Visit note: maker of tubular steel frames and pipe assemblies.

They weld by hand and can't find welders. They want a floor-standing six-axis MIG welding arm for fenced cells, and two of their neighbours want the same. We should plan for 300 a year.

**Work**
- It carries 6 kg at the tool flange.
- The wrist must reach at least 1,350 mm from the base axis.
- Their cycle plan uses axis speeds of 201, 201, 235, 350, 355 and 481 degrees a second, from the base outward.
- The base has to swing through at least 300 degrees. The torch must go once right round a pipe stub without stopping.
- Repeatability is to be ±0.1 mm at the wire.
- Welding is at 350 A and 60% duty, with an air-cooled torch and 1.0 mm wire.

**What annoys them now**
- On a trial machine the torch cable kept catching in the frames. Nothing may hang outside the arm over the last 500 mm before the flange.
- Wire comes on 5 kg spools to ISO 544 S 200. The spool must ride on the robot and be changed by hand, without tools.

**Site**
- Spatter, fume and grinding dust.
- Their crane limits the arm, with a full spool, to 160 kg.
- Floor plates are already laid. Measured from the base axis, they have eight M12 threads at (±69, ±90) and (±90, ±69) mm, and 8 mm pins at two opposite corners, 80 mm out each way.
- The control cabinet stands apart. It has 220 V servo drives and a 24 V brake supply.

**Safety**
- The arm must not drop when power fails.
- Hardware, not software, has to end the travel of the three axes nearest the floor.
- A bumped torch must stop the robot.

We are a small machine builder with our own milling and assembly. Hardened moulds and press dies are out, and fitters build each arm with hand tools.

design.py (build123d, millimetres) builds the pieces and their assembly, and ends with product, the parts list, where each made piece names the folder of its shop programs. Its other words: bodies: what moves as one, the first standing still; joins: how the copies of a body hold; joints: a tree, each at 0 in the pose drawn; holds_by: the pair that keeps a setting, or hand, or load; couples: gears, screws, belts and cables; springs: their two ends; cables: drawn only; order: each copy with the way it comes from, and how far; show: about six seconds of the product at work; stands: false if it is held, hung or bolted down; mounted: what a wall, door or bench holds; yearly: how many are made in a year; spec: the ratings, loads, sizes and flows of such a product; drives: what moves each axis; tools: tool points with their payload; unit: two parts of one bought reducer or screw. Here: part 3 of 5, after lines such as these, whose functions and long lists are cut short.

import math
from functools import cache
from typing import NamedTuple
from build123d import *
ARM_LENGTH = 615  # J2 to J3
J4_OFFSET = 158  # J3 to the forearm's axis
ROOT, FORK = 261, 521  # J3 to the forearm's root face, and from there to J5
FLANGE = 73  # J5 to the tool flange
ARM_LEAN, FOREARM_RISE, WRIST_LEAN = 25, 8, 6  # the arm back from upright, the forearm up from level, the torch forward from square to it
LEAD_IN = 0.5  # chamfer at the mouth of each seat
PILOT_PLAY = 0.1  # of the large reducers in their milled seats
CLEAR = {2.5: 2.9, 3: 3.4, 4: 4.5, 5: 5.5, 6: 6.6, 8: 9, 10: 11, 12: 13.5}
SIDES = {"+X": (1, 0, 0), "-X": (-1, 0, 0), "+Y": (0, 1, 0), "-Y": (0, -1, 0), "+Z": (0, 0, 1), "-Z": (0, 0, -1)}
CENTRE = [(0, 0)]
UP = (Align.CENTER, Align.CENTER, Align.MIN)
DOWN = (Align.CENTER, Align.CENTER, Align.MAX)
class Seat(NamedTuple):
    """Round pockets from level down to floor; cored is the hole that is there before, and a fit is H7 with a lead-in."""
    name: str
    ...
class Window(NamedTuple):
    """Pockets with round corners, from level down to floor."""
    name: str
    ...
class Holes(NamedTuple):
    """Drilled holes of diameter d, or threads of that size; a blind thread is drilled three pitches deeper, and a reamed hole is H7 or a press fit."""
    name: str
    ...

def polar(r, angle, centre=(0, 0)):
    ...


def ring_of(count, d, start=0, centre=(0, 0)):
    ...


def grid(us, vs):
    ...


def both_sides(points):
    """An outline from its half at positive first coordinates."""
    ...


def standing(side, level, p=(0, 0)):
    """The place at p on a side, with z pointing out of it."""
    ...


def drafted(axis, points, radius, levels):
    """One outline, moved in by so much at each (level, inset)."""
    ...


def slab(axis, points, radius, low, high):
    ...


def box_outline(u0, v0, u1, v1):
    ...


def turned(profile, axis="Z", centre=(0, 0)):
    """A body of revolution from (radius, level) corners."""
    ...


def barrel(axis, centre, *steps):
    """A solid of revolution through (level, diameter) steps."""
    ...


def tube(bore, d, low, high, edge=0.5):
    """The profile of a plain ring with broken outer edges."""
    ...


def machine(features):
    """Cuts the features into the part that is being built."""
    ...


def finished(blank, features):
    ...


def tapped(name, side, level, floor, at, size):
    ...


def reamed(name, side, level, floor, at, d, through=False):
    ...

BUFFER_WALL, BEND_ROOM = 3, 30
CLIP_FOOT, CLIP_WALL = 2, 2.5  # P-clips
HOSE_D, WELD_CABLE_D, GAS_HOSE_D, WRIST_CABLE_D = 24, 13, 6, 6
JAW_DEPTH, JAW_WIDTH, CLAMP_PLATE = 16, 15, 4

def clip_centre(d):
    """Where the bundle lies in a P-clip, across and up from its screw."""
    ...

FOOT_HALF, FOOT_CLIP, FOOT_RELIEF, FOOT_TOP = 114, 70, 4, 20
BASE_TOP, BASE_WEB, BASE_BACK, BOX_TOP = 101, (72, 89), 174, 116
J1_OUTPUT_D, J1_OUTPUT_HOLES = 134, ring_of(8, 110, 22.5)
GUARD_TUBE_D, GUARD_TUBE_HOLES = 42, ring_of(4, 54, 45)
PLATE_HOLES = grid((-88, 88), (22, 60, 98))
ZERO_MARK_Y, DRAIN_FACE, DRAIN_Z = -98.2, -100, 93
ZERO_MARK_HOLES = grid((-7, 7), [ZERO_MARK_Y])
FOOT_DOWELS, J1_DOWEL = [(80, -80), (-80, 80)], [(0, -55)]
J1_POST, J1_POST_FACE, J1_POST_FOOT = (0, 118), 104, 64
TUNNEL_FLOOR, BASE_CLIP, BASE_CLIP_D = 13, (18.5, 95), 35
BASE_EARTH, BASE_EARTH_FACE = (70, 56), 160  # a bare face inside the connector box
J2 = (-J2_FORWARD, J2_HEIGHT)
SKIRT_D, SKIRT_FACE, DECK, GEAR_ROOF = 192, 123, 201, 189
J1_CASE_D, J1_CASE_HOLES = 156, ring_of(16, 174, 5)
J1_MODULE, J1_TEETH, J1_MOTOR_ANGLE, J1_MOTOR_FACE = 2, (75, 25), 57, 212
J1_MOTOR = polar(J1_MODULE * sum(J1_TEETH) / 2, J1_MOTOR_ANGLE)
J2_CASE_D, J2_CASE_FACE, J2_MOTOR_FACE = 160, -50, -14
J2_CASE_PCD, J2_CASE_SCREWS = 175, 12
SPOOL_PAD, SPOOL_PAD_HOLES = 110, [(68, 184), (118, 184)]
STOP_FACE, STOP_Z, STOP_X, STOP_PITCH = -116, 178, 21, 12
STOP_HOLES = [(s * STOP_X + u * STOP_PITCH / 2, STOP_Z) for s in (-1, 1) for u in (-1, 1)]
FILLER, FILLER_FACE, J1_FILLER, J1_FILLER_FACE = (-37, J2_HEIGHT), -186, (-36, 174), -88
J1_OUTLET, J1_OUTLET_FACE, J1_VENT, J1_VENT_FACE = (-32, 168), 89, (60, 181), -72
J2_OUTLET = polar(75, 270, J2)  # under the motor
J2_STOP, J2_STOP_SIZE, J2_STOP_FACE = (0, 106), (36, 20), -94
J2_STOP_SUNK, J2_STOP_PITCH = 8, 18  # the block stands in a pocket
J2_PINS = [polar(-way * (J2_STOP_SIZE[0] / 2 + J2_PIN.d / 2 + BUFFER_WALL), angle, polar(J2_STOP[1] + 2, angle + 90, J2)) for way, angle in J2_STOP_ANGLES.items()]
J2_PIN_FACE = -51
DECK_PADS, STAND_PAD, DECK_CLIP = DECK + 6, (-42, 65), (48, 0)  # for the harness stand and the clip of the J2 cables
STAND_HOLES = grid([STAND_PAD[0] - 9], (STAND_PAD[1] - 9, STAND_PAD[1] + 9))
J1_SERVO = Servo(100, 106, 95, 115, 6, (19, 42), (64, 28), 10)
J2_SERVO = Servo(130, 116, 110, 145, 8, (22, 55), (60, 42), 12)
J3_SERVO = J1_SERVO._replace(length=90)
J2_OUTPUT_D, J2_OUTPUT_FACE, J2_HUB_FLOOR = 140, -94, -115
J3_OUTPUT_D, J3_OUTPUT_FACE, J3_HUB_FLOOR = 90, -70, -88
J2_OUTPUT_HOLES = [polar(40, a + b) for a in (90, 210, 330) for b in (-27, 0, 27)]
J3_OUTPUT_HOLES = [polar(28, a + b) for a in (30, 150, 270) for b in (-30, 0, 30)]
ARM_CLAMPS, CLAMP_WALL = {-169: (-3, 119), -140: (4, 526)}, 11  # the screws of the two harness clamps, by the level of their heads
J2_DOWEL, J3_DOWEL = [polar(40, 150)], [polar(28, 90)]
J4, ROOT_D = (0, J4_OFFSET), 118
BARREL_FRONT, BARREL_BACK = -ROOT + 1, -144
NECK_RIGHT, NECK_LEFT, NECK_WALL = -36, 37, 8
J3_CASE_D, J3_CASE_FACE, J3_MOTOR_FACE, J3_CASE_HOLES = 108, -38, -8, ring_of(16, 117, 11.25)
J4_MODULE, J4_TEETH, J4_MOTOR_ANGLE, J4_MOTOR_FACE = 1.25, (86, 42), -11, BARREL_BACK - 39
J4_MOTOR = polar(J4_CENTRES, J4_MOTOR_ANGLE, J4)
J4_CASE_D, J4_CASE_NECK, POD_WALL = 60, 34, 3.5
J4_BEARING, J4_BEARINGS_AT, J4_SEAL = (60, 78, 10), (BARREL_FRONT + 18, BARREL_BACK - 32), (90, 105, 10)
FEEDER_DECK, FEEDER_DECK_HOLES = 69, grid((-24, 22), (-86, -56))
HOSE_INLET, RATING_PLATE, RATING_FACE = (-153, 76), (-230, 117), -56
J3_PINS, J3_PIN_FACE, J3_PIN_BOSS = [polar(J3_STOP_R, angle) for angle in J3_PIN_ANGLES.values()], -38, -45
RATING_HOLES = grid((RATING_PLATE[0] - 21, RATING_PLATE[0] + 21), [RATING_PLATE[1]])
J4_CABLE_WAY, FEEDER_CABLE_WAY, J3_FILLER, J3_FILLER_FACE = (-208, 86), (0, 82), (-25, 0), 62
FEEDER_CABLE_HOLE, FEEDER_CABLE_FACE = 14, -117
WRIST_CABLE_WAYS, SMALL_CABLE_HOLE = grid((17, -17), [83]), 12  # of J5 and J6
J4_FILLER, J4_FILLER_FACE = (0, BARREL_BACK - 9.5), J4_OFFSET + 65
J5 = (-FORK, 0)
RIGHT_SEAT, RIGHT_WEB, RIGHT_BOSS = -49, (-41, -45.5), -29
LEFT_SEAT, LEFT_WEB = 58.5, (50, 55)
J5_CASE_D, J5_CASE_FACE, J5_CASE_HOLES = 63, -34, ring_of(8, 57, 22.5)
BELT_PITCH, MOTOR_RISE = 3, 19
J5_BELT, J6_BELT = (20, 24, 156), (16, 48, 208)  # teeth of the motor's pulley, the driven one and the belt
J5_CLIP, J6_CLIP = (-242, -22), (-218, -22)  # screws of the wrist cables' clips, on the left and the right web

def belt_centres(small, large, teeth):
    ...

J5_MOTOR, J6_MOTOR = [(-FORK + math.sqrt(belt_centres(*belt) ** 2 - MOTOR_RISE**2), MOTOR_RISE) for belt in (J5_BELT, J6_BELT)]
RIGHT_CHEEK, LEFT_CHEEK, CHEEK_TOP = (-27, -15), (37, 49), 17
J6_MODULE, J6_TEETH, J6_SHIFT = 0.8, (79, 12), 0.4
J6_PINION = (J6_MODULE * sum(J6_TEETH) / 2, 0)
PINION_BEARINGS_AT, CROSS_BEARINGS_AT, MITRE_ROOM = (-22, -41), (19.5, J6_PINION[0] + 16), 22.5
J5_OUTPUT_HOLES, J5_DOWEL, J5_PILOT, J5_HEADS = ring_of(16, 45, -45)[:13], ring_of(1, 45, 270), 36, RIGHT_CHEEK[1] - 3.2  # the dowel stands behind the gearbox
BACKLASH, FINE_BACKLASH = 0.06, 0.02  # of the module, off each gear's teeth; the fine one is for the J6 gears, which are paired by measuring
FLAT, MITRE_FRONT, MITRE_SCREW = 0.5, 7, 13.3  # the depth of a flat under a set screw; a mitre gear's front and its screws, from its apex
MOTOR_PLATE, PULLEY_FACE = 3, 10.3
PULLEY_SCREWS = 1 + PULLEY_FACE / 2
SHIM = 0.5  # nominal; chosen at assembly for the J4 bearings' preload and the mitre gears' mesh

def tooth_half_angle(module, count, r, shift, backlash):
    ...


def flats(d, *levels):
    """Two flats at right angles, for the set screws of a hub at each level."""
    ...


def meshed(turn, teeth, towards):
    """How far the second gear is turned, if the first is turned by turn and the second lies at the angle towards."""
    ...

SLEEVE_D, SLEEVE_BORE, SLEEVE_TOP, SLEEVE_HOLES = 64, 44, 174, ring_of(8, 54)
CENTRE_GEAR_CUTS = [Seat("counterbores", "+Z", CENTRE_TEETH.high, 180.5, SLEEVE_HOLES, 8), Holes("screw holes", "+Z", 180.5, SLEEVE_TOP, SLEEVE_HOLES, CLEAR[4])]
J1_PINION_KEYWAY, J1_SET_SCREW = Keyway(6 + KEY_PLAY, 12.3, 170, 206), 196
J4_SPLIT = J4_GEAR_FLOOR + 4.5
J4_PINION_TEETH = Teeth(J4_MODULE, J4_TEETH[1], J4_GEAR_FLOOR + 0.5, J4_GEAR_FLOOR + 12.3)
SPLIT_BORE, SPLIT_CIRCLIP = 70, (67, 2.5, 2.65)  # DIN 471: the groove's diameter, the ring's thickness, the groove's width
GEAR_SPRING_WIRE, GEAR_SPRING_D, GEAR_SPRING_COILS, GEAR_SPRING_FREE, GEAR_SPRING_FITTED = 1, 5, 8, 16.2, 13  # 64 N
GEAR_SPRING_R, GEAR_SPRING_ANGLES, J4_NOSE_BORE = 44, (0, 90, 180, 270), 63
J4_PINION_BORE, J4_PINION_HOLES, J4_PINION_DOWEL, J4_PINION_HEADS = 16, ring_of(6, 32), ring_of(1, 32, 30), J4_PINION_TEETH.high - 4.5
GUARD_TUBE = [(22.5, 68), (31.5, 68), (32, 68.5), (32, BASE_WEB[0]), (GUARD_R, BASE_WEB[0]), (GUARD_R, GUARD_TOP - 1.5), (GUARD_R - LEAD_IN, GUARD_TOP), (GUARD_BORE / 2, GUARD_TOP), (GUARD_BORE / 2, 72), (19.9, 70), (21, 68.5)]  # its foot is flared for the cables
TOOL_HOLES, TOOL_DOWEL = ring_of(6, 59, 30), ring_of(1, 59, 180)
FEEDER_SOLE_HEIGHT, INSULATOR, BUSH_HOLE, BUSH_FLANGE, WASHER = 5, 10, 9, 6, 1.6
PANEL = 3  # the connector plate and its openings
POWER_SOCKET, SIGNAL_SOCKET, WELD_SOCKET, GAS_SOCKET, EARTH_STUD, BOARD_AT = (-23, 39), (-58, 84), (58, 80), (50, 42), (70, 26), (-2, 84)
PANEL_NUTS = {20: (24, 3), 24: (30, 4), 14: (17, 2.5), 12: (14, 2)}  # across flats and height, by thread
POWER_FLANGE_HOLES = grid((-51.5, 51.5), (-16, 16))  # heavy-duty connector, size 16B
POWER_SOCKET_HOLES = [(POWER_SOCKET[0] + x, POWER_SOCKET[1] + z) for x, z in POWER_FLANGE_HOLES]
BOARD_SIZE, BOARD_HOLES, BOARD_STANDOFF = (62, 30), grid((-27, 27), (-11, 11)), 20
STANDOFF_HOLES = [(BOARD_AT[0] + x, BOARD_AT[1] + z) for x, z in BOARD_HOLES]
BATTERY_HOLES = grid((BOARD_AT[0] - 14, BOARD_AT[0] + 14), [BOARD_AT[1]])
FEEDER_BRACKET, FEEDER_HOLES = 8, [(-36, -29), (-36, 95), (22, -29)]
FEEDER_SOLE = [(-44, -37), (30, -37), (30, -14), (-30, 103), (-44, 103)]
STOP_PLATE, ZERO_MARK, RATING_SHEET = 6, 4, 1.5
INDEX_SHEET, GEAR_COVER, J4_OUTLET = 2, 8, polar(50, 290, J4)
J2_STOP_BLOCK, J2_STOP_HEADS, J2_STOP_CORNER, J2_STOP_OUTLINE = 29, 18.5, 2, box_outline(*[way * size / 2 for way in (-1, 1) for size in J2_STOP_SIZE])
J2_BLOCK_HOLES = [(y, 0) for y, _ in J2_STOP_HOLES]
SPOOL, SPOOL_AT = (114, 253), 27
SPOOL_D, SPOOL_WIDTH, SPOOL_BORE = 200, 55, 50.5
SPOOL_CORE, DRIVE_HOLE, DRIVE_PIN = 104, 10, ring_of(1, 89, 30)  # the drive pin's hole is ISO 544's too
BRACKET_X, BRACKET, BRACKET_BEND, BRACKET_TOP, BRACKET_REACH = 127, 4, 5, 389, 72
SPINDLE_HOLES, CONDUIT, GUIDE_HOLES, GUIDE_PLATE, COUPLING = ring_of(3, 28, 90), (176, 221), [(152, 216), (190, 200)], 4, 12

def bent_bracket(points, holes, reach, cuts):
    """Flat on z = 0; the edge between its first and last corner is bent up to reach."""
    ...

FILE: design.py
def make_spool():
    hub, window = SPOOL_BORE / 2, 58
    with BuildPart() as spool:
        add(turned(tube(SPOOL_BORE, SPOOL_BORE + 6, 0, SPOOL_WIDTH)))
        add(turned(tube(SPOOL_CORE - 4, SPOOL_CORE, 1, SPOOL_WIDTH - 1)))
        add(turned(tube(SPOOL_BORE + 4, SPOOL_CORE - 2, SPOOL_WIDTH - 5.5, SPOOL_WIDTH - 3.5)))  # the web behind the outer spokes
        for z, way in ((0, 1), (SPOOL_WIDTH, -1)):  # each cheek: a disc with a rim and six spokes
            add(turned([(r, z + way * h) for r, h in ((window, 0), (window + 3, 0), (window + 3, 1), (SPOOL_D / 2 - 3, 1), (SPOOL_D / 2 - 3, 0), (SPOOL_D / 2, 0), (SPOOL_D / 2, 4), (window, 4))]))
            with Locations((0, 0, z + 2 * way)), PolarLocations(hub + 1, 6, 30):
                Box(window - hub, 4, 4, align=(Align.MIN, Align.CENTER, Align.CENTER))
        with Locations((0, 0, SPOOL_WIDTH - 2)), PolarLocations(window + 2, 24):
            Box(SPOOL_D / 2 - window - 4, 2, 2, align=(Align.MIN, Align.CENTER, Align.MIN))
        add(barrel("Z", DRIVE_PIN[0], (0, DRIVE_HOLE + 4), (16, DRIVE_HOLE + 4)))
        machine([Holes("drive hole", "-Z", 0, 16, DRIVE_PIN, DRIVE_HOLE)])
    return spool.part


def make_wire_coil():
    return turned(tube(SPOOL_CORE, SPOOL_D - 6, 4, SPOOL_WIDTH - 4))


# ---- Harness stand, where J1's slack loop ends on the turret. Its x is the robot's y, and its y runs down to the foot
STAND_X, STAND_REACH, STAND_HEIGHT = -24, 36, 65
STAND_CLAMP, STAND_CLIP = (105, -STAND_HEIGHT), (141, -STAND_HEIGHT)
STAND_FRONT, STAND_BACK = STAND_PAD[1] - 19, STAND_PAD[1] + 19
STAND_OUTLINE = [(STAND_FRONT, -BRACKET - BRACKET_BEND, 0), (STAND_FRONT, -34, 10), (70, -STAND_HEIGHT - 8, 6), (149, -STAND_HEIGHT - 8, 4), (149, -52, 6), (STAND_BACK, -26, 6), (STAND_BACK, -BRACKET - BRACKET_BEND, 0)]
STAND_PLATE_HOLES = [(CLEAR[5], [STAND_CLAMP]), (5, [STAND_CLIP])]
STAND_CUTS = [Holes("foot screws", "+Y", 0, -BRACKET, [(y, STAND_X - x) for x, y in STAND_HOLES], CLEAR[6])]


def make_harness_stand():
    return bent_bracket(STAND_OUTLINE, STAND_PLATE_HOLES, STAND_REACH, STAND_CUTS)


# ---- Torch, in the wrist's coordinates
BOOT_END, NOSE_END, NECK_BEND, NECK_ANGLE, NECK_D, NECK_LENGTH = -150, -180, -222, 20, 14, 114
SWIVEL_TOP, SENSOR_FLANGE, SENSOR_END = -FLANGE + 12, -FLANGE - 7, -165
BOOT = [(14.2, BOOT_END + 0.5), (20.5, BOOT_END + 0.5), (22, -146), (34, -122), (36, -116), (36, -114), (35.2, -114), (35.2, -112), (36.5, -112), (36.5, -107), (35.7, -107), (35.7, -105), (37, -105), (37, -88), (36.2, -88), (36.2, -86), (37, -86), (37, -75.5), (36.5, -75), (32.2, -75), (32.2, SENSOR_FLANGE), (34, SENSOR_FLANGE), (34, -87), (26, -87), (26, -120), (14.2, -120)]  # both bores are stretched 5% over the mount


def make_sensor_boot():
    return turned(BOOT)


def swivel_profile(play):
    """The swivel's journal and the collar with its slip rings, or with play the room for them"""
    return [(8 + play, -FLANGE - 1 + play), (13 + play, -FLANGE - 1 + play), (13 + play, -FLANGE - 15 - play), (3, -FLANGE - 15 - play)]


def make_torch_swivel():
    return turned([(3, SWIVEL_TOP), (11, SWIVEL_TOP), (11, -FLANGE + 4), (8, -FLANGE + 4), *swivel_profile(0)])


def make_collision_sensor():
    profile = [(3, SENSOR_END), (12, SENSOR_END), (12, BOOT_END + 0.5), (15, BOOT_END + 0.5), (15, -120), (25, -120), (25, SENSOR_FLANGE), (34, SENSOR_FLANGE), (34, -FLANGE), (24.98, -FLANGE), (24.98, -FLANGE + 3), (8.03, -FLANGE + 3), *swivel_profile(0.03)]
    return finished(turned(profile), [Holes("screw holes", "-Z", SENSOR_FLANGE, -FLANGE, TOOL_HOLES, CLEAR[4]), reamed("dowel", "+Z", -FLANGE, -FLANGE - 6, TOOL_DOWEL, 4)])


def make_neck_nut():
    return turned([(NECK_D / 2, NOSE_END), (12, NOSE_END), (18, -172, 3), (17, -162), (17.5, BOOT_END), (12, BOOT_END), (12, -170), (NECK_D / 2, -170)])


NOZZLE_AT = Pos(0, 0, NECK_BEND) * Rot(NECK_ANGLE, 0, 0) * Pos(0, 0, -NECK_LENGTH)


def make_gooseneck():
    with BuildPart() as neck:
        with BuildLine() as path:
            FilletPolyline((0, 0, SENSOR_END), (0, 0, NECK_BEND), (NOZZLE_AT * Pos(0, 0, 40)).position, radius=80)
        with BuildSketch(Plane.XY.offset(SENSOR_END)) as section:
            Circle(NECK_D / 2)
            Circle(2.5, mode=Mode.SUBTRACT)
        sweep(section.sketch, path.line)
        add(turned(tube(NECK_D - 1, 21, -170, SENSOR_END)))
    return neck.part


def make_nozzle():
    return turned([(6, 0), (7.5, 0), (8, 1), (8, 46), (7.5, 48), (7.2, 48), (7.2, 40), (6, 40)])


def make_contact_tip():
    """With its holder, through whose cross holes the gas reaches the nozzle."""
    return finished(turned([(0.6, 1), (2, 1), (3, 6), (3, 26), (4.5, 28), (4.5, 40), (2.5, 40), (2.5, 30), (0.6, 28)]), [Holes("gas holes", "+X", 5, -5, [(0, 34)], 3)])


# ---- Wire feeder, in the elbow's coordinates
FEEDER_FOOT = FEEDER_DECK + FEEDER_BRACKET + INSULATOR
FEEDER_SOLE_TOP = FEEDER_FOOT + FEEDER_SOLE_HEIGHT
FEED_MOTOR, FEED_ROLLS, ADJUSTERS, FEEDER_TOP = (32, 153), grid((8, 56), (J4_OFFSET - 12, J4_OFFSET + 12)), (-20, 80), 184
FEEDER_OUTLET, FEEDER_INLET = -107, 94
WELD_TERMINAL, GAS_NIPPLE, TERMINAL_FACE = (-62, J4_OFFSET), (-44, J4_OFFSET), -22


def make_feeder():
    roll = [(0, -7), (11.6, -7), (11.6, -0.6), (11, 0), (11.6, 0.6), (11.6, 6), (6, 6), (6, 11), (10, 12), (10, 19), (8, 21), (0, 21)]
    with BuildPart() as frame:
        add(slab("Z", FEEDER_SOLE, 5, FEEDER_FOOT, FEEDER_SOLE_TOP))
        add(slab("X", box_outline(0, FEEDER_SOLE_TOP - 2, 66, 120), 0, -34, -12))
        add(slab("X", [(-30, FEEDER_TOP, 6), (-30, 138, 20), (-4, 112, 25), (66, 112, 25), (88, 138, 20), (88, FEEDER_TOP, 6)], 0, -16, 11))
        add(slab("X", box_outline(-8, 130, 70, FEEDER_TOP + 5), 8, -6, 14), mode=Mode.SUBTRACT)
        add(turned([(0, -40), (43, -40), (43, -22), (47, -20), (47, -13), (0, -13)], "X", FEED_MOTOR))
        add(barrel("Y", J4, (FEEDER_OUTLET, 18), (-86, 18), (-86, 22), (-76, 22), (-76, 16), (-29, 16)))
        add(barrel("Y", J4, (87, 14), (FEEDER_INLET, 12)))
        for p in FEED_ROLLS:
            add(turned(roll, "X", p))
        for y in ADJUSTERS:  # pressure knobs
            add(turned([(0, FEEDER_TOP - 1), (6.5, FEEDER_TOP - 1), (6.5, FEEDER_TOP + 10), (9, FEEDER_TOP + 10), (9, FEEDER_TOP + 34, 1.5), (0, FEEDER_TOP + 34)], "Z", (-6, y)))
        add(turned([(0, -74), (9, -74), (11, -66), (45, -66, 3), (47, -58), (55, -56, 2), (55, -47), (46, -40), (0, -40)], "X", FEED_MOTOR))
        for p in ring_of(2, 46, 0, FEED_MOTOR):  # the motor's brush caps
            add(barrel("X", p, (-72, 12), (-65, 14)))
        for p, d in ((WELD_TERMINAL, 15), (GAS_NIPPLE, 8)):
            add(barrel("X", p, (TERMINAL_FACE, d), (0, d)))
        for p in ring_of(4, 102, 45, FEED_MOTOR):  # the screws of the motor's cover
            add(barrel("X", p, (-60, 6), (-55, 6)))
        machine([Holes("foot screws", "+Z", FEEDER_SOLE_TOP, FEEDER_FOOT, FEEDER_HOLES, BUSH_HOLE), Holes("wire way", "+Y", FEEDER_INLET, FEEDER_OUTLET, [J4], 3)])
    return frame.part


# ---- Servo motors: the flange face lies on z = 0, the shaft points up and the big ones' sockets along +x
POWER_PLUG, ENCODER_PLUG = (26, 22, 16), (20, 16, 12)  # outside, thread, height


def keyseat(shaft_d, key, at):
    return Window("keyseat", "+X", shaft_d / 2, shaft_d / 2 - 0.6 * key[0], [(0, at)], key, key[0] * 0.48)


def parallel_key(width, length):
    """It stands on x = 0 and lies along z."""
    return slab("X", box_outline(-width / 2, -length / 2, width / 2, length / 2), width * 0.48, 0, width)


def sockets(motor):
    """Where the power socket and the encoder socket end: (x, z)."""
    big = motor is J2_SERVO
    return (motor.square / 2 + (27 if big else 7), -0.52 * motor.length if big else 26 - motor.length), (motor.cap[0] / 2 + (18 if big else 12), -motor.length - motor.cap[1] * 0.55)


def servo_housing(motor):
    half, notch, bore = motor.square / 2, motor.pcd * 0.354 - motor.screw - 0.5, motor.square * 0.28
    (x, z), _ = sockets(motor)
    quarter = [(half, notch, 2), (notch, notch, 5), (notch, half, 2)]
    section = quarter + [(-v, u, r) for u, v, r in quarter] + [(-u, -v, r) for u, v, r in quarter] + [(v, -u, r) for u, v, r in quarter]
    round_end = 0 if motor is J2_SERVO else 22
    with BuildPart() as housing:
        add(slab("Z", box_outline(-half, -half, half, half), 10, -motor.flange, 0))
        add(slab("Z", section, 0, -motor.length + round_end, -motor.flange))
        if round_end:
            add(turned([(0, -motor.length), (half - 1, -motor.length, 4), (half - 1, -motor.length + round_end), (0, -motor.length + round_end)]))
        Cylinder(motor.pilot / 2, 3, align=UP)
        for way in (1, -1):  # cooling ribs
            with Locations(*[(s * (notch - 5 - 6 * k), way * half, -motor.flange - 4) for s in (1, -1) for k in range(2 if round_end else 4)]):
                Box(3, 6, motor.length - motor.flange - 12 - round_end, align=DOWN, mode=Mode.SUBTRACT)
        if round_end:  # flutes over the tie screws
            with Locations((0, 0, -motor.length)), PolarLocations(half - 3, 4, 45):
                Cylinder(5.5, round_end - 6, align=UP, mode=Mode.SUBTRACT)
        else:  # the end shield's seam
            seam = -motor.length + 6
            add(slab("Z", box_outline(-half - 1, -half - 1, half + 1, half + 1), 0, seam, seam + 0.8) - drafted("Z", section, 0, [(seam, 0.8), (seam + 0.8, 0.8)]), mode=Mode.SUBTRACT)
        with Locations(*[standing("-Z", -motor.length + max(round_end - 6, 0), p) for p in ring_of(4, motor.square - (9 if round_end else 22), 45)]):
            add(screw("ISO4762", 4, 2))
        add(drafted("X", box_outline(-17, z - 17, 17, z + 17), 4, [(half - 6, 0), (x, 2)]))
        add(barrel("X", (0, z), (x, POWER_PLUG[1]), (x + 8, POWER_PLUG[1])))
        add(barrel("Z", (0, 0), (-motor.length + 5, 2 * bore), (-motor.flange - 2, 2 * bore)), mode=Mode.SUBTRACT)
        machine([Holes("shaft", "+Z", 3, -motor.length, CENTRE, motor.shaft[0] + 3.1), Holes("screw holes", "+Z", 0, -motor.flange, ring_of(4, motor.pcd, 45), CLEAR[motor.screw])])
    return housing.part


def servo_key(motor):
    """Width and length of the key, and where its middle lies."""
    return (6, motor.shaft[1] - 12), motor.shaft[1] / 2 + 3


def servo_rotor(motor):
    d, core, back = motor.shaft[0], motor.square * 0.56 - 2, -motor.length
    shaft = barrel("Z", (0, 0), (back - 12, d + 3), (back + 32, d + 3), (back + 32, core), (-motor.flange - 4, core), (-motor.flange - 4, d + 3), (6, d + 3), (6, d), (motor.shaft[1] - 0.5, d), (motor.shaft[1], d - 1))
    return finished(shaft, [keyseat(d, *servo_key(motor))])


def servo_brake(motor):
    return turned(tube(motor.shaft[0] + 4, motor.square * 0.56, -motor.length + 5, -motor.length + 29))


def servo_encoder(motor):
    r, end = motor.cap[0] / 2, -motor.length - motor.cap[1]
    _, (x, z) = sockets(motor)
    with BuildPart() as encoder:
        add(turned([(0, end + 0.8), (r - 5, end + 0.8), (r - 4, end), (r, end, 2), (r + 1, -motor.length - 4), (r + 7, -motor.length - 4), (r + 7, -motor.length), (14, -motor.length), (14, -motor.length - 13), (0, -motor.length - 13)]))
        if motor is J2_SERVO:
            with Locations((0, 0, end + 5)), Locations(*[Rot(0, 0, a + 9 * k) * Pos(r + 1, 0, 0) for a in (42, 111, 222, 291) for k in range(4)]):
                Box(6, 2, motor.cap[1] - 14, align=UP, mode=Mode.SUBTRACT)
        with Locations(*[standing("-Z", -motor.length - 4, p) for p in ring_of(4, 2 * r + 8, 45)]):
            add(screw("ISO4762", 2.5, 2))
        add(drafted("X", box_outline(-12, z - 11, 12, z + 11), 3, [(r - 4, 0), (x, 1)]))
        add(barrel("X", (0, z), (x, ENCODER_PLUG[1]), (x + 6, ENCODER_PLUG[1])))
    return encoder.part


def plug(d, thread, height):
    return turned([(thread / 2, 0), (d / 2, 0), (d / 2, height, 2), (0, height), (0, height * 0.55), (thread / 2, height * 0.55)])


class SmallServo(NamedTuple):
    """A small AC servo motor with brake and encoder; boss is its pilot."""
    square: float
    length: float
    boss: tuple
    shaft: tuple
    pcd: float
    screw: float


J4_SERVO = SmallServo(42, 86, (30, 2.5), (8, 16.5), 48, 4)
J5_SERVO = SmallServo(40, 92, (30, 2.5), (6, 16), 46, 3)
J6_SERVO = J5_SERVO._replace(length=112)
J4_KEY, J4_KEY_MIDDLE, SMALL_FLANGE, COLLAR_D = (3, 10), 11, 8, 12
WRIST_PLUG, WRIST_SOCKET = (15, 12, 12), -79  # outside, thread, height; the socket is in the motor's underside


def small_servo_holes(motor):
    return [Holes("flange threads", "+Z", 0, -SMALL_FLANGE, ring_of(4, motor.pcd, 45), motor.screw, tapped=True)]


def rotor_room(motor):
    return barrel("Z", (0, 0), (-52, 23), (-12, 23), (-12, COLLAR_D + 0.1), (motor.boss[1], COLLAR_D + 0.1))


def small_servo_case(motor, underside):
    half = motor.square / 2
    with BuildPart() as case:
        add(slab("Z", box_outline(-half, -half, half, half), 4, -SMALL_FLANGE, 0))
        add(slab("Z", both_sides([(half - 8, -half), (half, 8 - half), (half, half - 8), (half - 8, half)]), 1, -motor.length + 26, -SMALL_FLANGE))
        add(drafted("Z", box_outline(-half, -half, half, half), 7, [(-motor.length, 2), (-motor.length + 2, 0), (-motor.length + 26, 0)]))
        Cylinder(motor.boss[0] / 2, motor.boss[1], align=UP)
        add(rotor_room(motor), mode=Mode.SUBTRACT)
        machine([*small_servo_holes(motor), Holes("socket", underside, half * sum(SIDES[underside]), (half - 7) * sum(SIDES[underside]), [(0, WRIST_SOCKET)], WRIST_PLUG[1])])
    return case.part


def make_wrist_plug():
    d, thread, height = WRIST_PLUG
    return turned([(0, -6), (thread / 2, -6), (thread / 2, 0), (d / 2, 0), (d / 2, height, 2), (0, height)])


def make_j4_motor():
    """Its corners are notched from end to end, for the screws and their driver."""
    half, notch, back = J4_SERVO.square / 2, 12.5, -J4_SERVO.length
    section = both_sides([(notch, -half), (notch, -notch, 3), (half, -notch), (half, notch), (notch, notch, 3), (notch, half)])
    with BuildPart() as case:
        add(slab("Z", box_outline(-half, -half, half, half), 5, -SMALL_FLANGE, 0))
        add(slab("Z", section, 1, back + 26, -SMALL_FLANGE))
        add(drafted("Z", section, 1, [(back, 2), (back + 2, 1), (back + 26, 1)]))  # the encoder's cap
        Cylinder(J4_SERVO.boss[0] / 2, J4_SERVO.boss[1], align=UP)
        with Locations((0, half + 2, -58), (0, half + 2, -34)):  # power and encoder plugs
            Box(16, 10, 16)
        add(rotor_room(J4_SERVO), mode=Mode.SUBTRACT)
        machine([Holes("screw holes", "+Z", 0, -SMALL_FLANGE, ring_of(4, J4_SERVO.pcd, 45), CLEAR[J4_SERVO.screw])])
    return case.part


def small_servo_rotor(motor):
    (d, length), collar = motor.shaft, motor.boss[1] + 1.5
    rotor = barrel("Z", (0, 0), (-51, 22), (-13, 22), (-13, COLLAR_D), (collar, COLLAR_D), (collar, d), (length, d))
    return finished(rotor, [keyseat(d, J4_KEY, J4_KEY_MIDDLE)] if motor is J4_SERVO else flats(d, MOTOR_PLATE + 1 + PULLEY_SCREWS))


# ---- Reducers: case, output and input of each, with levels as on the link that carries them
J1_FLANGE, J2_FLANGE, J3_FLANGE, J5_CASE_BACK = SKIRT_FACE - 12, J2_CASE_FACE - 12, J3_CASE_FACE - 10, -48.5
J1_OUTPUT_THREADS = [tapped("output", "-Z", BASE_WEB[1], BASE_WEB[1] + 20, J1_OUTPUT_HOLES, 10)]
J1_INPUT_THREADS = [tapped("centre gear", "+Z", SLEEVE_TOP, SLEEVE_TOP - 11, SLEEVE_HOLES, 4)]
J2_OUTPUT_THREADS = [tapped("output", "-X", J2_OUTPUT_FACE, J2_OUTPUT_FACE + 21, J2_OUTPUT_HOLES, 10)]
J3_OUTPUT_THREADS = [tapped("output", "-X", J3_OUTPUT_FACE, J3_OUTPUT_FACE + 14, J3_OUTPUT_HOLES, 8)]
J4_OUTPUT_FACE = J4_PINION_TEETH.low - J4_MOTOR_FACE  # the J4 reducer's levels count from its motor's face
J4_CASE_THREADS = [tapped("motor screws", "-Z", POD_WALL, POD_WALL + 10, ring_of(4, J4_SERVO.pcd, 45), J4_SERVO.screw)]
J4_OUTPUT_THREADS = [tapped("output", "+Z", J4_OUTPUT_FACE, J4_OUTPUT_FACE - 6.6, J4_PINION_HOLES, 4)]
J5_OUTPUT_THREADS = [tapped("output", "+X", RIGHT_CHEEK[0], RIGHT_CHEEK[0] - 9, J5_OUTPUT_HOLES, 3)]


def cycloidal_case(axis, d, flange_d, output_d, bore, levels, holes, screw):
    """Behind its spigot the case is relieved, which lets the grease in."""
    (front, flange, seat, back), d = levels, d - PILOT_PLAY
    profile = [(output_d / 2 + 0.5, front), (d / 2, front), (d / 2, flange), (flange_d / 2, flange), (flange_d / 2, seat), (d / 2, seat), (d / 2, seat + 8), (d / 2 - 3, seat + 9), (d / 2 - 3, back), (bore / 2, back), (bore / 2, back - 5), (output_d / 2 + 0.5, back - 5)]
    return finished(turned(profile, axis), [Holes("screw holes", "-" + axis, flange, seat, holes, CLEAR[screw])])


def make_j1_case():
    return cycloidal_case("Z", J1_CASE_D, SKIRT_D - 1, J1_OUTPUT_D, SLEEVE_D + 1, (94, J1_FLANGE, SKIRT_FACE, 146), J1_CASE_HOLES, 8)


def make_j1_output():
    return finished(turned([(22, BASE_WEB[1]), ((J1_OUTPUT_D - PILOT_PLAY) / 2, BASE_WEB[1]), ((J1_OUTPUT_D - PILOT_PLAY) / 2, 140.5), (32.5, 140.5), (32.5, 99), (22, 99)]), [*J1_OUTPUT_THREADS, reamed("dowel", "-Z", BASE_WEB[1], BASE_WEB[1] + 11, J1_DOWEL, 8)])


def make_j1_input():
    return finished(turned(tube(SLEEVE_BORE, SLEEVE_D, 99.5, SLEEVE_TOP)), J1_INPUT_THREADS)


def make_j2_case():
    return cycloidal_case("X", J2_CASE_D, 190, J2_OUTPUT_D, 39, (-89, J2_FLANGE, J2_CASE_FACE, -31), ring_of(J2_CASE_SCREWS, J2_CASE_PCD, 15), 8)


def make_j2_output():
    return finished(turned([(0, J2_OUTPUT_FACE), ((J2_OUTPUT_D - PILOT_PLAY) / 2, J2_OUTPUT_FACE), ((J2_OUTPUT_D - PILOT_PLAY) / 2, -36.5), (19.5, -36.5), (19.5, -72), (0, -72)], "X"), [*J2_OUTPUT_THREADS, reamed("dowel", "-X", J2_OUTPUT_FACE, J2_OUTPUT_FACE + 11, J2_DOWEL, 8)])


def make_j3_case():
    return cycloidal_case("X", J3_CASE_D, 126, J3_OUTPUT_D, 33, (-65, J3_FLANGE, J3_CASE_FACE, -19), J3_CASE_HOLES, 5)


def make_j3_output():
    return finished(turned([(0, J3_OUTPUT_FACE), (J3_OUTPUT_D / 2, J3_OUTPUT_FACE), (J3_OUTPUT_D / 2, -24.5), (16.5, -24.5), (16.5, -53.5), (0, -53.5)], "X"), [*J3_OUTPUT_THREADS, reamed("dowel", "-X", J3_OUTPUT_FACE, J3_OUTPUT_FACE + 9, J3_DOWEL, 6)])


def input_gear(motor, d, length, key=6):
    """The reducer's keyed input, in its motor's coordinates."""
    with BuildPart() as sleeve:
        add(turned(tube(motor.shaft[0], d, 6, length)))
        add(slab("Z", box_outline(0, -key / 2, motor.shaft[0] / 2 + 0.4 * key + 0.4, key / 2), 0, 6, length), mode=Mode.SUBTRACT)
    return sleeve.part


def make_j4_case():
    pilot, neck = J4_SERVO.boss[0] / 2, J4_CASE_NECK / 2
    return finished(turned([(pilot, 0.3), (neck, 0.3), (neck, POD_WALL), (J4_CASE_D / 2, POD_WALL), (J4_CASE_D / 2, 25), (22.2, 25), (22.2, 16.5), (19.5, 16.5), (19.5, 5.5), (pilot, 5.5)]), J4_CASE_THREADS)


def make_j4_output():
    face, pilot = J4_OUTPUT_FACE, J4_PINION_BORE / 2
    profile = [(17, 6), (19.3, 6), (19.3, 17), (22, 17), (22, face), (pilot, face), (pilot, face + 5.5), (pilot - LEAD_IN, face + 6), (0, face + 6), (0, 17), (17, 17)]
    return finished(turned(profile), [*J4_OUTPUT_THREADS, reamed("dowel", "+Z", face, face - 6, J4_PINION_DOWEL, 4)])


def make_j5_case():
    profile = [(4.1, J5_CASE_BACK), (J5_CASE_D / 2, J5_CASE_BACK), (J5_CASE_D / 2, J5_CASE_FACE), (25.2, J5_CASE_FACE), (25.2, -45), (4.1, -45)]
    return finished(turned(profile, "X"), [Holes("screw holes", "-X", J5_CASE_BACK, J5_CASE_FACE, J5_CASE_HOLES, CLEAR[3]), Seat("counterbores", "-X", J5_CASE_BACK, J5_CASE_BACK + 3.5, J5_CASE_HOLES, 6.6)])


def make_j5_output():
    face, end = RIGHT_CHEEK[0], RIGHT_CHEEK[1] - 0.5
    return finished(turned([(19, -44.5), (25, -44.5), (25, face), (J5_PILOT / 2, face), (J5_PILOT / 2, end), (14, end), (13, end - 2), (0, end - 2), (0, -38), (19, -38)], "X"), [*J5_OUTPUT_THREADS, reamed("dowel", "+X", face, face - 6, J5_DOWEL, 3)])


def make_j5_input():
    """Along z, with its pulley's inner face on z = 0."""
    return finished(barrel("Z", (0, 0), (-11, 37), (-5, 37), (-5, 8), (12, 8)), flats(8, PULLEY_SCREWS))


# ---- Belts, pulleys and mitre gears
BELT_WIDTH, BELT_LAND, BELT_BACK, BELT_TOOTH = 9, 0.38, 0.8, 1.15  # HTD 3M
MITRE_TEETH, MITRE_FACE, MITRE_BACK = 20, 5, 16 - SHIM  # module 1, from the apex


def pitch_radius(teeth):
    return teeth * BELT_PITCH / math.tau


def belt_point(belt, s, h):
    """The point s along the belt, clockwise from the top of the motor's pulley, and h outside its pitch line."""
    r1, r2, c = pitch_radius(belt[0]), pitch_radius(belt[1]), belt_centres(*belt)
    a = math.asin((r1 - r2) / c)
    run, wrap = c * math.cos(a), r2 * (math.pi - 2 * a)
    if s < run:
        return (r1 + h) * math.sin(a) + s * math.cos(a), (r1 + h) * math.cos(a) - s * math.sin(a)
    if s < run + wrap:
        return polar(r2 + h, math.degrees(math.pi / 2 - a - (s - run) / r2), (c, 0))
    s -= run + wrap
    if s < run:
        return c + (r2 + h) * math.sin(a) - s * math.cos(a), -(r2 + h) * math.cos(a) - s * math.sin(a)
    return polar(r1 + h, math.degrees(a - math.pi / 2 - (s - run) / r1))


def toothed_belt(belt):
    r1, r2, c = pitch_radius(belt[0]) + BELT_BACK, pitch_radius(belt[1]) + BELT_BACK, belt_centres(*belt)
    lean = math.degrees(math.acos((r1 - r2) / c))
    tooth = [(-0.95, 0), (-0.45, BELT_TOOTH), (0.45, BELT_TOOTH), (0.95, 0)]
    with BuildPart() as loop:
        with BuildSketch(Plane.XY.offset(1 + (PULLEY_FACE - BELT_WIDTH) / 2)):
            with BuildLine():
                ThreePointArc(polar(r1, lean), (-r1, 0), polar(r1, -lean))
                Line(polar(r1, -lean), polar(r2, -lean, (c, 0)))
                ThreePointArc(polar(r2, -lean, (c, 0)), (c + r2, 0), polar(r2, lean, (c, 0)))
                Line(polar(r2, lean, (c, 0)), polar(r1, lean))
            make_face()
            Polygon(*[belt_point(belt, (k + 0.5) * BELT_PITCH + u, -BELT_LAND - depth) for k in range(belt[2]) for u, depth in tooth][::-1], align=None, mode=Mode.SUBTRACT)
        extrude(amount=BELT_WIDTH)
    return loop.part


def pulley_places(belt):
    """Both pulleys in the belt's coordinates, each turned so that a groove takes a tooth."""
    c = belt_centres(*belt)
    small, large = belt_point(belt, -0.5 * BELT_PITCH + belt[2] * BELT_PITCH, 0), belt_point(belt, (math.ceil(c / BELT_PITCH) + 1.5) * BELT_PITCH, 0)
    return Rot(0, 0, math.degrees(math.atan2(small[1], small[0]))), Pos(c, 0, 0) * Rot(0, 0, math.degrees(math.atan2(large[1], large[0] - c)))


def set_screw_holes(bore, hub, z):
    return [Holes("set screw", side, hub / 2, bore / 2 - 0.5, [(0, z)], 3, tapped=True) for side in ("+X", "+Y")]


def pulley(teeth, bore, phase=0):
    """From 48 teeth up, these pulleys are sold without flanges."""
    r = pitch_radius(teeth) - BELT_LAND
    flanged = [(bore / 2, 0), (r + 2.3, 0), (r + 2.3, 1), (r, 1), (r, 1 + PULLEY_FACE), (r + 2.3, 1 + PULLEY_FACE), (r + 2.3, 2 + PULLEY_FACE), (bore / 2, 2 + PULLEY_FACE)]
    with BuildPart() as wheel:
        add(turned(flanged if teeth < 48 else box_outline(bore / 2, 1, r, 1 + PULLEY_FACE)))
        with BuildSketch(Plane.XY.offset(1)) as grooves:
            with PolarLocations(r, teeth, phase):
                Polygon((-1.28, -0.55), (0.1, -1.05), (0.1, 1.05), (-1.28, 0.55), align=None)
        extrude(grooves.sketch, amount=PULLEY_FACE, mode=Mode.SUBTRACT)
        machine(set_screw_holes(bore, 2 * r, PULLEY_SCREWS))
    return wheel.part


def make_mitre_gear():
    """The apex is the origin, and the hub lies along +z."""
    cone, count = MITRE_TEETH / 2 * math.sqrt(2), MITRE_TEETH * math.sqrt(2)
    toe = 1 - MITRE_FACE / cone
    on_cone = lambda h, scale=1: ((cone + h) * scale / math.sqrt(2), (cone - h) * scale / math.sqrt(2))
    flank = [(h, (cone + h) * math.radians(180 / count - tooth_half_angle(1, count, cone + h, 0, FINE_BACKLASH))) for h in (-0.8, -0.4, 0, 0.4, 0.8, 1.3)]
    flank = [(-1.25, flank[0][1] - 0.1), *flank]
    gap = [Wire.make_polygon([(on_cone(h, s)[0], way * w * s, on_cone(h, s)[1]) for way in (1, -1) for h, w in flank[::way]]) for s in (toe - 0.05, 1.05)]
    with BuildPart() as wheel:
        add(turned([(3, MITRE_FRONT), (5, MITRE_FRONT), on_cone(-1.6, toe), on_cone(1, toe), on_cone(1), on_cone(-2), (7, on_cone(-2)[1]), (7, MITRE_BACK), (3, MITRE_BACK)]))
        with PolarLocations(0, MITRE_TEETH):
            add(Solid.make_loft(gap, True), mode=Mode.SUBTRACT)
        machine(set_screw_holes(6, 14, MITRE_SCREW))
    return wheel.part


# ---- Bearings, seals, fasteners and fittings
HEADS = {"ISO4762": {2.5: (4.5, 2.5, 2), 3: (5.5, 3, 2.5), 4: (7, 4, 3), 5: (8.5, 5, 4), 6: (10, 6, 5), 8: (13, 8, 6), 10: (16, 10, 8)}, "ISO7380": {3: (5.7, 1.65, 2), 4: (7.6, 2.2, 2.5), 5: (9.5, 2.75, 3), 6: (10.5, 3.3, 4)}}


@cache
def screw(standard, d, length):
    across, high, key = HEADS[standard][d] if standard in HEADS else (d, 0, d / 2)
    crown = {"ISO4762": [(across / 2, high * 0.9), (across / 2 - high * 0.1, high)], "ISO7380": [(across / 2, high * 0.2), (across * 0.4, high * 0.7), (key * 0.65, high)], "ISO4026": []}[standard]
    with BuildPart() as part:
        add(turned([(0, -length), (d * 0.42, -length), (d / 2, d * 0.08 - length), (d / 2, 0), *[(across / 2, 0)] * bool(crown), *crown, (0, high)]))
        with BuildSketch(Plane.XY.offset(high)):
            RegularPolygon(key / 2, 6, major_radius=False)
        extrude(amount=-(high or d) * 0.55, mode=Mode.SUBTRACT)
    return part.part


def hexagon(across, high, bore):
    with BuildPart() as part:
        with BuildSketch():
            RegularPolygon(across / 2, 6, major_radius=False)
            Circle(bore / 2, mode=Mode.SUBTRACT)
        extrude(amount=high)
    return part.part


def outer_ring(d, outside, width):
    land, race = d / 2 + (outside - d) * 0.34, d / 2 + (outside - d) * 0.39
    return turned([*tube(2 * land, outside, 0, width, 0.3), (land, width * 0.755), (race, width * 0.755), (race, width * 0.245), (land, width * 0.245)])


def inner_ring(d, outside, width):
    """With the row of rolling elements and its cage."""
    land, row = d / 2 + (outside - d) * 0.16, d / 2 + (outside - d) * 0.39 - 0.02
    return turned([(d / 2, 0), (land, 0), (land, width * 0.25), (row, width * 0.25), (row, width * 0.75), (land, width * 0.75), (land, width), (d / 2, width)])


def lip_seal(d, outside, width):
    r, h = d / 2, (outside - d) / 2
    return turned([(r + a * h, b * width) for a, b in ((0.25, 0), (0.93, 0), (1, 0.1), (1, 0.9), (0.93, 1), (0.74, 1), (0.74, 0.3), (0.42, 0.3), (0.42, 0.9), (0.2, 0.9), (0, 0.7), (0.25, 0.3))])


def dowel(d, length):
    return barrel("Z", (0, 0), (0, 0.8 * d), (0.1 * d, d), (length - 0.1 * d, d), (length, 0.8 * d))


def face_seal(d, outside, height):
    r, w = d / 2, (outside - d) / 2
    half = [(0, 0.1), (0.6, 0.1), (0.8, 0), (1, 0.08), (1, 0.28), (0.35, 0.35)]
    return turned([(r + a * w, b * height) for a, b in half + [(a, 1 - b) for a, b in half[::-1]]])


def make_circlip():
    groove, thick, _ = SPLIT_CIRCLIP
    with BuildPart() as clip:
        with BuildSketch():
            with Locations((-1.5, 0)):
                Circle(groove / 2 + 5.1)
            with Locations(*grid([groove / 2 + 3.5], (-5, 5))):
                Circle(4.2)
                Circle(1.5, mode=Mode.SUBTRACT)
            Circle(groove / 2, mode=Mode.SUBTRACT)
            Rectangle(groove, 3, align=(Align.MIN, Align.CENTER), mode=Mode.SUBTRACT)
        extrude(amount=thick)
    return clip.part


def buffer(pin):
    """A sleeve that is stretched over a stop pin."""
    return turned(tube(pin.d - 0.4, pin.d + 2 * BUFFER_WALL, 0, pin.free - 1, 1))


def make_brake_nut():
    with BuildPart() as nut:
        add(hexagon(16, 8.4, 10))
        add(turned(tube(10, 15, 7.4, 11.4, 1)))
    return nut.part


def p_clip(d):
    """Its screw stands on the origin, and the bundle runs along x."""
    y, z = clip_centre(d)
    with BuildPart() as clip:
        add(slab("Z", [(-6, y, 0), (6, y, 0), (6, 6), (-6, 6)], 4, 0, CLIP_FOOT))
        add(turned(tube(d, d + 2 * CLIP_WALL, -7, 7), "X", (y, z)))
        Hole(CLEAR[5] / 2)
    return clip.part


def grommet(bore, hole, length, flange, high):
    """A rubber bush whose ribs grip its hole, which starts at z = 0."""
    r = hole / 2
    ribs = [p for z in (-length + 2, -length / 2) for p in ((r, z), (r + 0.3, z + 1.5), (r, z + 1.5))]
    return turned([(bore / 2, -length), (r - 0.5, -length), *ribs, (r, 0), (flange / 2, 0), (flange / 2, high * 0.6), (flange / 2 - high * 0.4, high), (bore / 2, high)])


def make_ring_terminal():
    with BuildPart() as terminal:
        with BuildSketch():
            Circle(4.75)
            Rectangle(9, 3.4, align=(Align.MIN, Align.CENTER))
            Circle(2.65, mode=Mode.SUBTRACT)
        extrude(amount=TERMINAL)
        add(turned(tube(2.4, 4.9, 7.3, 17.8, 0.2), "X", (0, 2)))
    return terminal.part


POWER_SOCKET_THREADS = [Holes("flange threads", "-Z", 0, 7, POWER_FLANGE_HOLES, 4, tapped=True)]


def make_power_connector():
    """A modular heavy-duty connector, size 16B, with its hood latched on."""
    with BuildPart() as connector:
        add(slab("Z", box_outline(-56.5, -21.5, 56.5, 21.5), 4, 0, 7))
        add(slab("Z", box_outline(-42, -17, 42, 17), 3, -12, 0))
        add(slab("Z", box_outline(-46.5, -21.5, 46.5, 21.5), 4, 7, 29))
        add(drafted("Z", box_outline(-46.5, -21.5, 46.5, 21.5), 5, [(29, 1), (66, 1), (68, 3.5), (120, 6)]))
        for way in (1, -1):  # latches
            add(slab("Y", box_outline(way * 36, 14, way * 54, 40), 3, -24, 24))
        machine(POWER_SOCKET_THREADS)
    return connector.part


def panel_nut(thread):
    return hexagon(*PANEL_NUTS[thread], thread)

def panel_fitting(thread, d, length, behind):
    """A socket that stands through a panel, whose face is z = 0."""
    return turned([(thread * 0.2, -behind), (thread / 2, -behind), (thread / 2, 0), (d / 2, 0), (d / 2, 4), (d / 2 - 2, 4), (d / 2 - 2, length), (thread * 0.2, length)])


BATTERY_THREADS = [tapped("case threads", "-Z", 0, 6, grid((-14, 14), [0]), 3)]


def make_battery():
    return finished(slab("Z", box_outline(-21, -15, 21, 15), 4, 0, 17), BATTERY_THREADS)


# ---- Where the links and the drive parts stand
HERE = Location()
SHOULDER = Pos(0, *J2)
ARM = SHOULDER * Rot(-ARM_LEAN, 0, 0)
ARM_HEAD = ARM * Pos(0, 0, ARM_LENGTH)
ELBOW = Pos(ARM_HEAD.position) * Rot(-FOREARM_RISE, 0, 0)
FOREARM = ELBOW * Pos(0, -ROOT, J4_OFFSET)
FORK_END = FOREARM * Pos(0, *J5)
WRIST = FORK_END * Rot(-WRIST_LEAN, 0, 0)
J1_DRIVE = standing("-Z", J1_MOTOR_FACE, J1_MOTOR) * Rot(0, 0, -90)
J1_PINION_AT = Pos(*J1_MOTOR, 0) * Rot(0, 0, meshed(0, J1_TEETH, J1_MOTOR_ANGLE))
J1_ROTOR = J1_PINION_AT * standing("-Z", J1_MOTOR_FACE)
J2_DRIVE = standing("-X", J2_MOTOR_FACE, J2) * Rot(0, 0, -90)
J3_DRIVE = ELBOW * standing("-X", J3_MOTOR_FACE) * Rot(0, 0, 180)
J4_AXIS = ELBOW * standing("+Y", 0, J4)
J4_DRIVE = ELBOW * standing("+Y", J4_MOTOR_FACE, J4_MOTOR) * Rot(0, 0, -J4_MOTOR_ANGLE)
J4_PINION_AT = ELBOW * standing("+Y", 0, J4_MOTOR) * Rot(0, 0, meshed(0, J4_TEETH, -J4_MOTOR_ANGLE))
J4_OUTPUT = J4_PINION_AT * Pos(0, 0, J4_MOTOR_FACE)
J5_DRIVE, J6_DRIVE = FOREARM * standing("-X", RIGHT_WEB[1], J5_MOTOR), FOREARM * standing("+X", LEFT_WEB[1], J6_MOTOR)
J5_BELT_AT = J5_DRIVE * Pos(0, 0, MOTOR_PLATE + 1) * Rot(0, 0, math.degrees(math.atan2(MOTOR_RISE, -FORK - J5_MOTOR[0])))
J6_BELT_AT = J6_DRIVE * Pos(0, 0, MOTOR_PLATE + 1) * Rot(0, 0, math.degrees(math.atan2(-MOTOR_RISE, -FORK - J6_MOTOR[0])))
J5_PULLEYS, J6_PULLEYS = [J5_BELT_AT * p for p in pulley_places(J5_BELT)], [J6_BELT_AT * p for p in pulley_places(J6_BELT)]
CROSS_AXIS = WRIST * standing("+X", 0)
PINION_TURN = meshed(0, J6_TEETH, 0)
CROSS_SHAFT_AT = CROSS_AXIS * Rot(0, 0, 180 / MITRE_TEETH + PINION_TURN + 90)
J6_PULLEY_PHASE = (CROSS_SHAFT_AT.inverse() * J6_PULLEYS[1]).orientation.Z
J6_PULLEYS[1] *= Rot(0, 0, -J6_PULLEY_PHASE)
J5_ROTOR, J6_ROTOR = [pulleys[0] * Pos(0, 0, -MOTOR_PLATE - 1) for pulleys in (J5_PULLEYS, J6_PULLEYS)]
PINION_AT = WRIST * Pos(*J6_PINION, 0) * Rot(0, 0, PINION_TURN)
MITRES = [PINION_AT * Rot(0, 0, 90) * standing("-Z", 0), CROSS_SHAFT_AT * Pos(0, 0, J6_PINION[0])]
SPOOL_AXIS = standing("+X", BRACKET_X + BRACKET, SPOOL)
PANEL_OUT, PANEL_IN = BASE_BACK + PANEL, BASE_BACK
BIG_MOTORS = [(J1_DRIVE, J1_SERVO), (J2_DRIVE, J2_SERVO), (J3_DRIVE, J3_SERVO)]
POWER_PLUGS, ENCODER_PLUGS = [[drive * standing("+X", sockets(motor)[k][0], (0, sockets(motor)[k][1])) for drive, motor in BIG_MOTORS] for k in (0, 1)]
J4_BEARINGS = [J4_AXIS * Pos(0, 0, y) for y in J4_BEARINGS_AT]
PINION_BEARINGS = [PINION_AT * Pos(0, 0, z) for z in PINION_BEARINGS_AT]
CROSS_BEARINGS = [CROSS_AXIS * Pos(0, 0, x) for x in CROSS_BEARINGS_AT]
NUT_M5, SERRATED, TERMINAL = (8, 4.7, 5), 0.6, 0.8
EARTH_AT = standing("-Y", PANEL_IN - SERRATED, EARTH_STUD) * Rot(0, 0, 180)
BASE_EARTH_AT = standing("+Y", BASE_EARTH_FACE + SERRATED, BASE_EARTH) * Rot(0, 0, 180)
J2_STOP_AT = ARM * standing("+X", J2_STOP_FACE - J2_STOP_SUNK, J2_STOP)
WRIST_PLUGS = [J5_DRIVE * standing("+Y", J5_SERVO.square / 2, (0, WRIST_SOCKET)), J6_DRIVE * standing("-Y", -J6_SERVO.square / 2, (0, WRIST_SOCKET))]
J1_PIN_AT, J2_PINS_AT, J3_PINS_AT = standing("+Z", J1_POST_FACE, J1_POST), [standing("-X", J2_PIN_FACE, p) for p in J2_PINS], [ELBOW * standing("-X", J3_PIN_FACE, p) for p in J3_PINS]
GEAR_SPRINGS = [J4_AXIS * Rot(0, 0, a) * standing("+Y", -GEAR_SPRING_FITTED / 2, (GEAR_SPRING_R, J4_SPLIT)) for a in GEAR_SPRING_ANGLES]
STAND = standing("-X", STAND_X, (0, DECK_PADS))
CLAMPS = [STAND * Pos(*STAND_CLAMP, BRACKET + JAW_DEPTH) * Rot(90, 0, -90), *[ARM * Pos(face + CLAMP_WALL + JAW_DEPTH, *p) * Rot(0, 0, 180) for face, p in ARM_CLAMPS.items()]]  # between the jaws, with x toward the screw's head
CLIPS = {  # place, and the bundle's diameter
    "Base clip": (Pos(*BASE_CLIP, TUNNEL_FLOOR) * Rot(0, 0, -90), BASE_CLIP_D),
    "Stand clip": (STAND * standing("-Z", 0, STAND_CLIP) * Rot(0, 0, -90), 16),
    "Deck clip": (Pos(*DECK_CLIP, DECK_PADS) * Rot(0, 0, 180), 13),
    "J5 cable clip": (FOREARM * standing("-X", LEFT_WEB[0], J5_CLIP), WRIST_CABLE_D),
    "J6 cable clip": (FOREARM * standing("+X", RIGHT_WEB[0], J6_CLIP) * Rot(0, 0, 180), WRIST_CABLE_D),
}
SMALL_GROMMET = (WRIST_CABLE_D, SMALL_CABLE_HOLE, 12, 15, 2)
GROMMETS = {  # place, bore, hole, length, flange, its height
    "Hose grommet": (ELBOW * standing("-X", -41, HOSE_INLET), HOSE_D, HOSE_D + 6, 14, 38, 6),
    "Feeder cable grommet": (ELBOW * standing("+Y", FEEDER_CABLE_FACE, FEEDER_CABLE_WAY), 8, FEEDER_CABLE_HOLE, 16, 18, 2),
    "J4 cable grommet": (ELBOW * standing("+X", NECK_LEFT, J4_CABLE_WAY), *SMALL_GROMMET),
    "J5 cable grommet": (ELBOW * standing("+Y", FEEDER_CABLE_FACE, WRIST_CABLE_WAYS[0]), *SMALL_GROMMET),
    "J6 cable grommet": (ELBOW * standing("+Y", FEEDER_CABLE_FACE, WRIST_CABLE_WAYS[1]), *SMALL_GROMMET),
}


def key_place(motor):
    return Pos(motor.shaft[0] / 2 - 3.6, 0, servo_key(motor)[1])


def heads(frame, side, level, points):
    return [frame * standing(side, level, p) for p in points]


def grubs(frames, bore, z, length=4):
    return [frame * standing(side, bore / 2 + length, (0, z)) for frame in frames for side in ("+X", "+Y")]


CAP, BUTTON, GRUB = "ISO4762", "ISO7380", "ISO4026"
SCREWS = {  # standard, size, length, and where each head bears
    "J1 output screw": (CAP, 10, 35, heads(HERE, "-Z", BASE_WEB[0], J1_OUTPUT_HOLES)),
    "Guard tube screw": (CAP, 5, 12, heads(HERE, "-Z", GUARD_TUBE[1][1], GUARD_TUBE_HOLES)),
    "Zero mark screw": (CAP, 3, 10, heads(HERE, "+Z", BASE_TOP + ZERO_MARK, ZERO_MARK_HOLES)),
    "Drain plug": (BUTTON, 6, 8, heads(HERE, "-Y", DRAIN_FACE, [(0, DRAIN_Z)])),
    "Connector plate screw": (CAP, 5, 12, heads(HERE, "+Y", PANEL_OUT, PLATE_HOLES)),
    "Earth stud": (CAP, 5, 20, heads(HERE, "+Y", PANEL_OUT, [EARTH_STUD])),
    "Earth screw": (CAP, 5, 10, [BASE_EARTH_AT * Pos(0, 0, TERMINAL)]),
    "Connector screw": (BUTTON, 4, 10, heads(HERE, "-Y", PANEL_IN, POWER_SOCKET_HOLES)),
    "Standoff screw": (BUTTON, 3, 8, heads(HERE, "+Y", PANEL_OUT, STANDOFF_HOLES + BATTERY_HOLES)),
    "Board screw": (BUTTON, 3, 6, heads(HERE, "-Y", PANEL_IN - BOARD_STANDOFF - 1.6, STANDOFF_HOLES)),
    "J1 case screw": (CAP, 8, 30, heads(HERE, "-Z", J1_FLANGE, J1_CASE_HOLES)),
    "Centre gear screw": (CAP, 4, 16, heads(HERE, "+Z", CENTRE_GEAR_CUTS[0].floor, SLEEVE_HOLES)),
    "J1 pinion set screw": (GRUB, 5, 5, heads(J1_PINION_AT, "+X", 16.9, [(0, J1_SET_SCREW)])),
    "J1 motor screw": (CAP, 6, 20, heads(J1_DRIVE, "-Z", -J1_SERVO.flange, ring_of(4, J1_SERVO.pcd, 45))),
    "J2 case screw": (CAP, 8, 30, heads(HERE, "-X", J2_FLANGE, ring_of(J2_CASE_SCREWS, J2_CASE_PCD, 15, J2))),
    "J2 motor screw": (CAP, 8, 25, heads(J2_DRIVE, "-Z", -J2_SERVO.flange, ring_of(4, J2_SERVO.pcd, 45))),
    "J1 stop screw": (CAP, 5, 16, heads(HERE, "-Y", STOP_FACE - STOP_PLATE, STOP_HOLES)),
    "Filler plug": (BUTTON, 6, 8, heads(HERE, "-X", J1_FILLER_FACE, [J1_FILLER]) + heads(HERE, "-Y", FILLER_FACE, [FILLER])),
    "Outlet plug": (BUTTON, 6, 8, heads(HERE, "+X", J1_OUTLET_FACE, [J1_OUTLET]) + heads(HERE, "-X", J1_VENT_FACE, [J1_VENT]) + heads(HERE, "+X", J2_MOTOR_FACE, [J2_OUTLET])),
    "Base clip screw": (BUTTON, 5, 16, heads(HERE, "-Z", FOOT_RELIEF + 1, [BASE_CLIP])),
    "Stand screw": (CAP, 6, 12, heads(HERE, "+Z", DECK_PADS + BRACKET, STAND_HOLES)),
    "Stand clamp screw": (CAP, 5, 45, heads(STAND, "-Z", 0, [STAND_CLAMP])),
    "Arm clamp screw": (CAP, 5, 50, [ARM * standing("-X", face, p) for face, p in ARM_CLAMPS.items()]),
    "Clip screw": (BUTTON, 5, 8, [place * Pos(0, 0, CLIP_FOOT) for name, (place, _) in CLIPS.items() if name != "Base clip"]),
    "Spool bracket screw": (CAP, 8, 35, heads(HERE, "+X", BRACKET_X + BRACKET, SPOOL_PAD_HOLES)),
    "Spindle screw": (CAP, 6, 14, heads(SPOOL_AXIS, "-Z", -BRACKET, SPINDLE_HOLES)),
    "Guide screw": (BUTTON, 4, 12, heads(HERE, "+Z", BRACKET_TOP + GUIDE_PLATE, GUIDE_HOLES)),
    "J2 output screw": (CAP, 10, 40, heads(ARM, "-X", J2_HUB_FLOOR, J2_OUTPUT_HOLES)),
    "J3 output screw": (CAP, 8, 30, heads(ARM_HEAD, "-X", J3_HUB_FLOOR, J3_OUTPUT_HOLES)),
    "J2 stop screw": (CAP, 8, 30, heads(J2_STOP_AT, "+Z", J2_STOP_HEADS, J2_BLOCK_HOLES)),
    "J3 case screw": (CAP, 5, 20, heads(ELBOW, "-X", J3_FLANGE, J3_CASE_HOLES)),
    "J3 motor screw": (CAP, 6, 18, heads(J3_DRIVE, "-Z", -J3_SERVO.flange, ring_of(4, J3_SERVO.pcd, 45))),
    "J3 filler plug": (BUTTON, 6, 8, heads(ELBOW, "+Y", J3_FILLER_FACE, [J3_FILLER])),
    "J3 outlet plug": (BUTTON, 6, 8, heads(ELBOW, "-Z", -J3_FILLER_FACE, [J3_FILLER])),
    "J4 grease plug": (BUTTON, 6, 8, heads(ELBOW, "+Z", J4_FILLER_FACE, [J4_FILLER]) + heads(ELBOW, "+Y", BARREL_BACK + GEAR_COVER, [J4_OUTLET])),
    "Rating plate screw": (BUTTON, 3, 6, heads(ELBOW, "-X", RATING_FACE - RATING_SHEET, RATING_HOLES)),
    "J4 motor screw": (CAP, 4, 20, heads(J4_DRIVE, "-Z", -SMALL_FLANGE, ring_of(4, J4_SERVO.pcd, 45))),
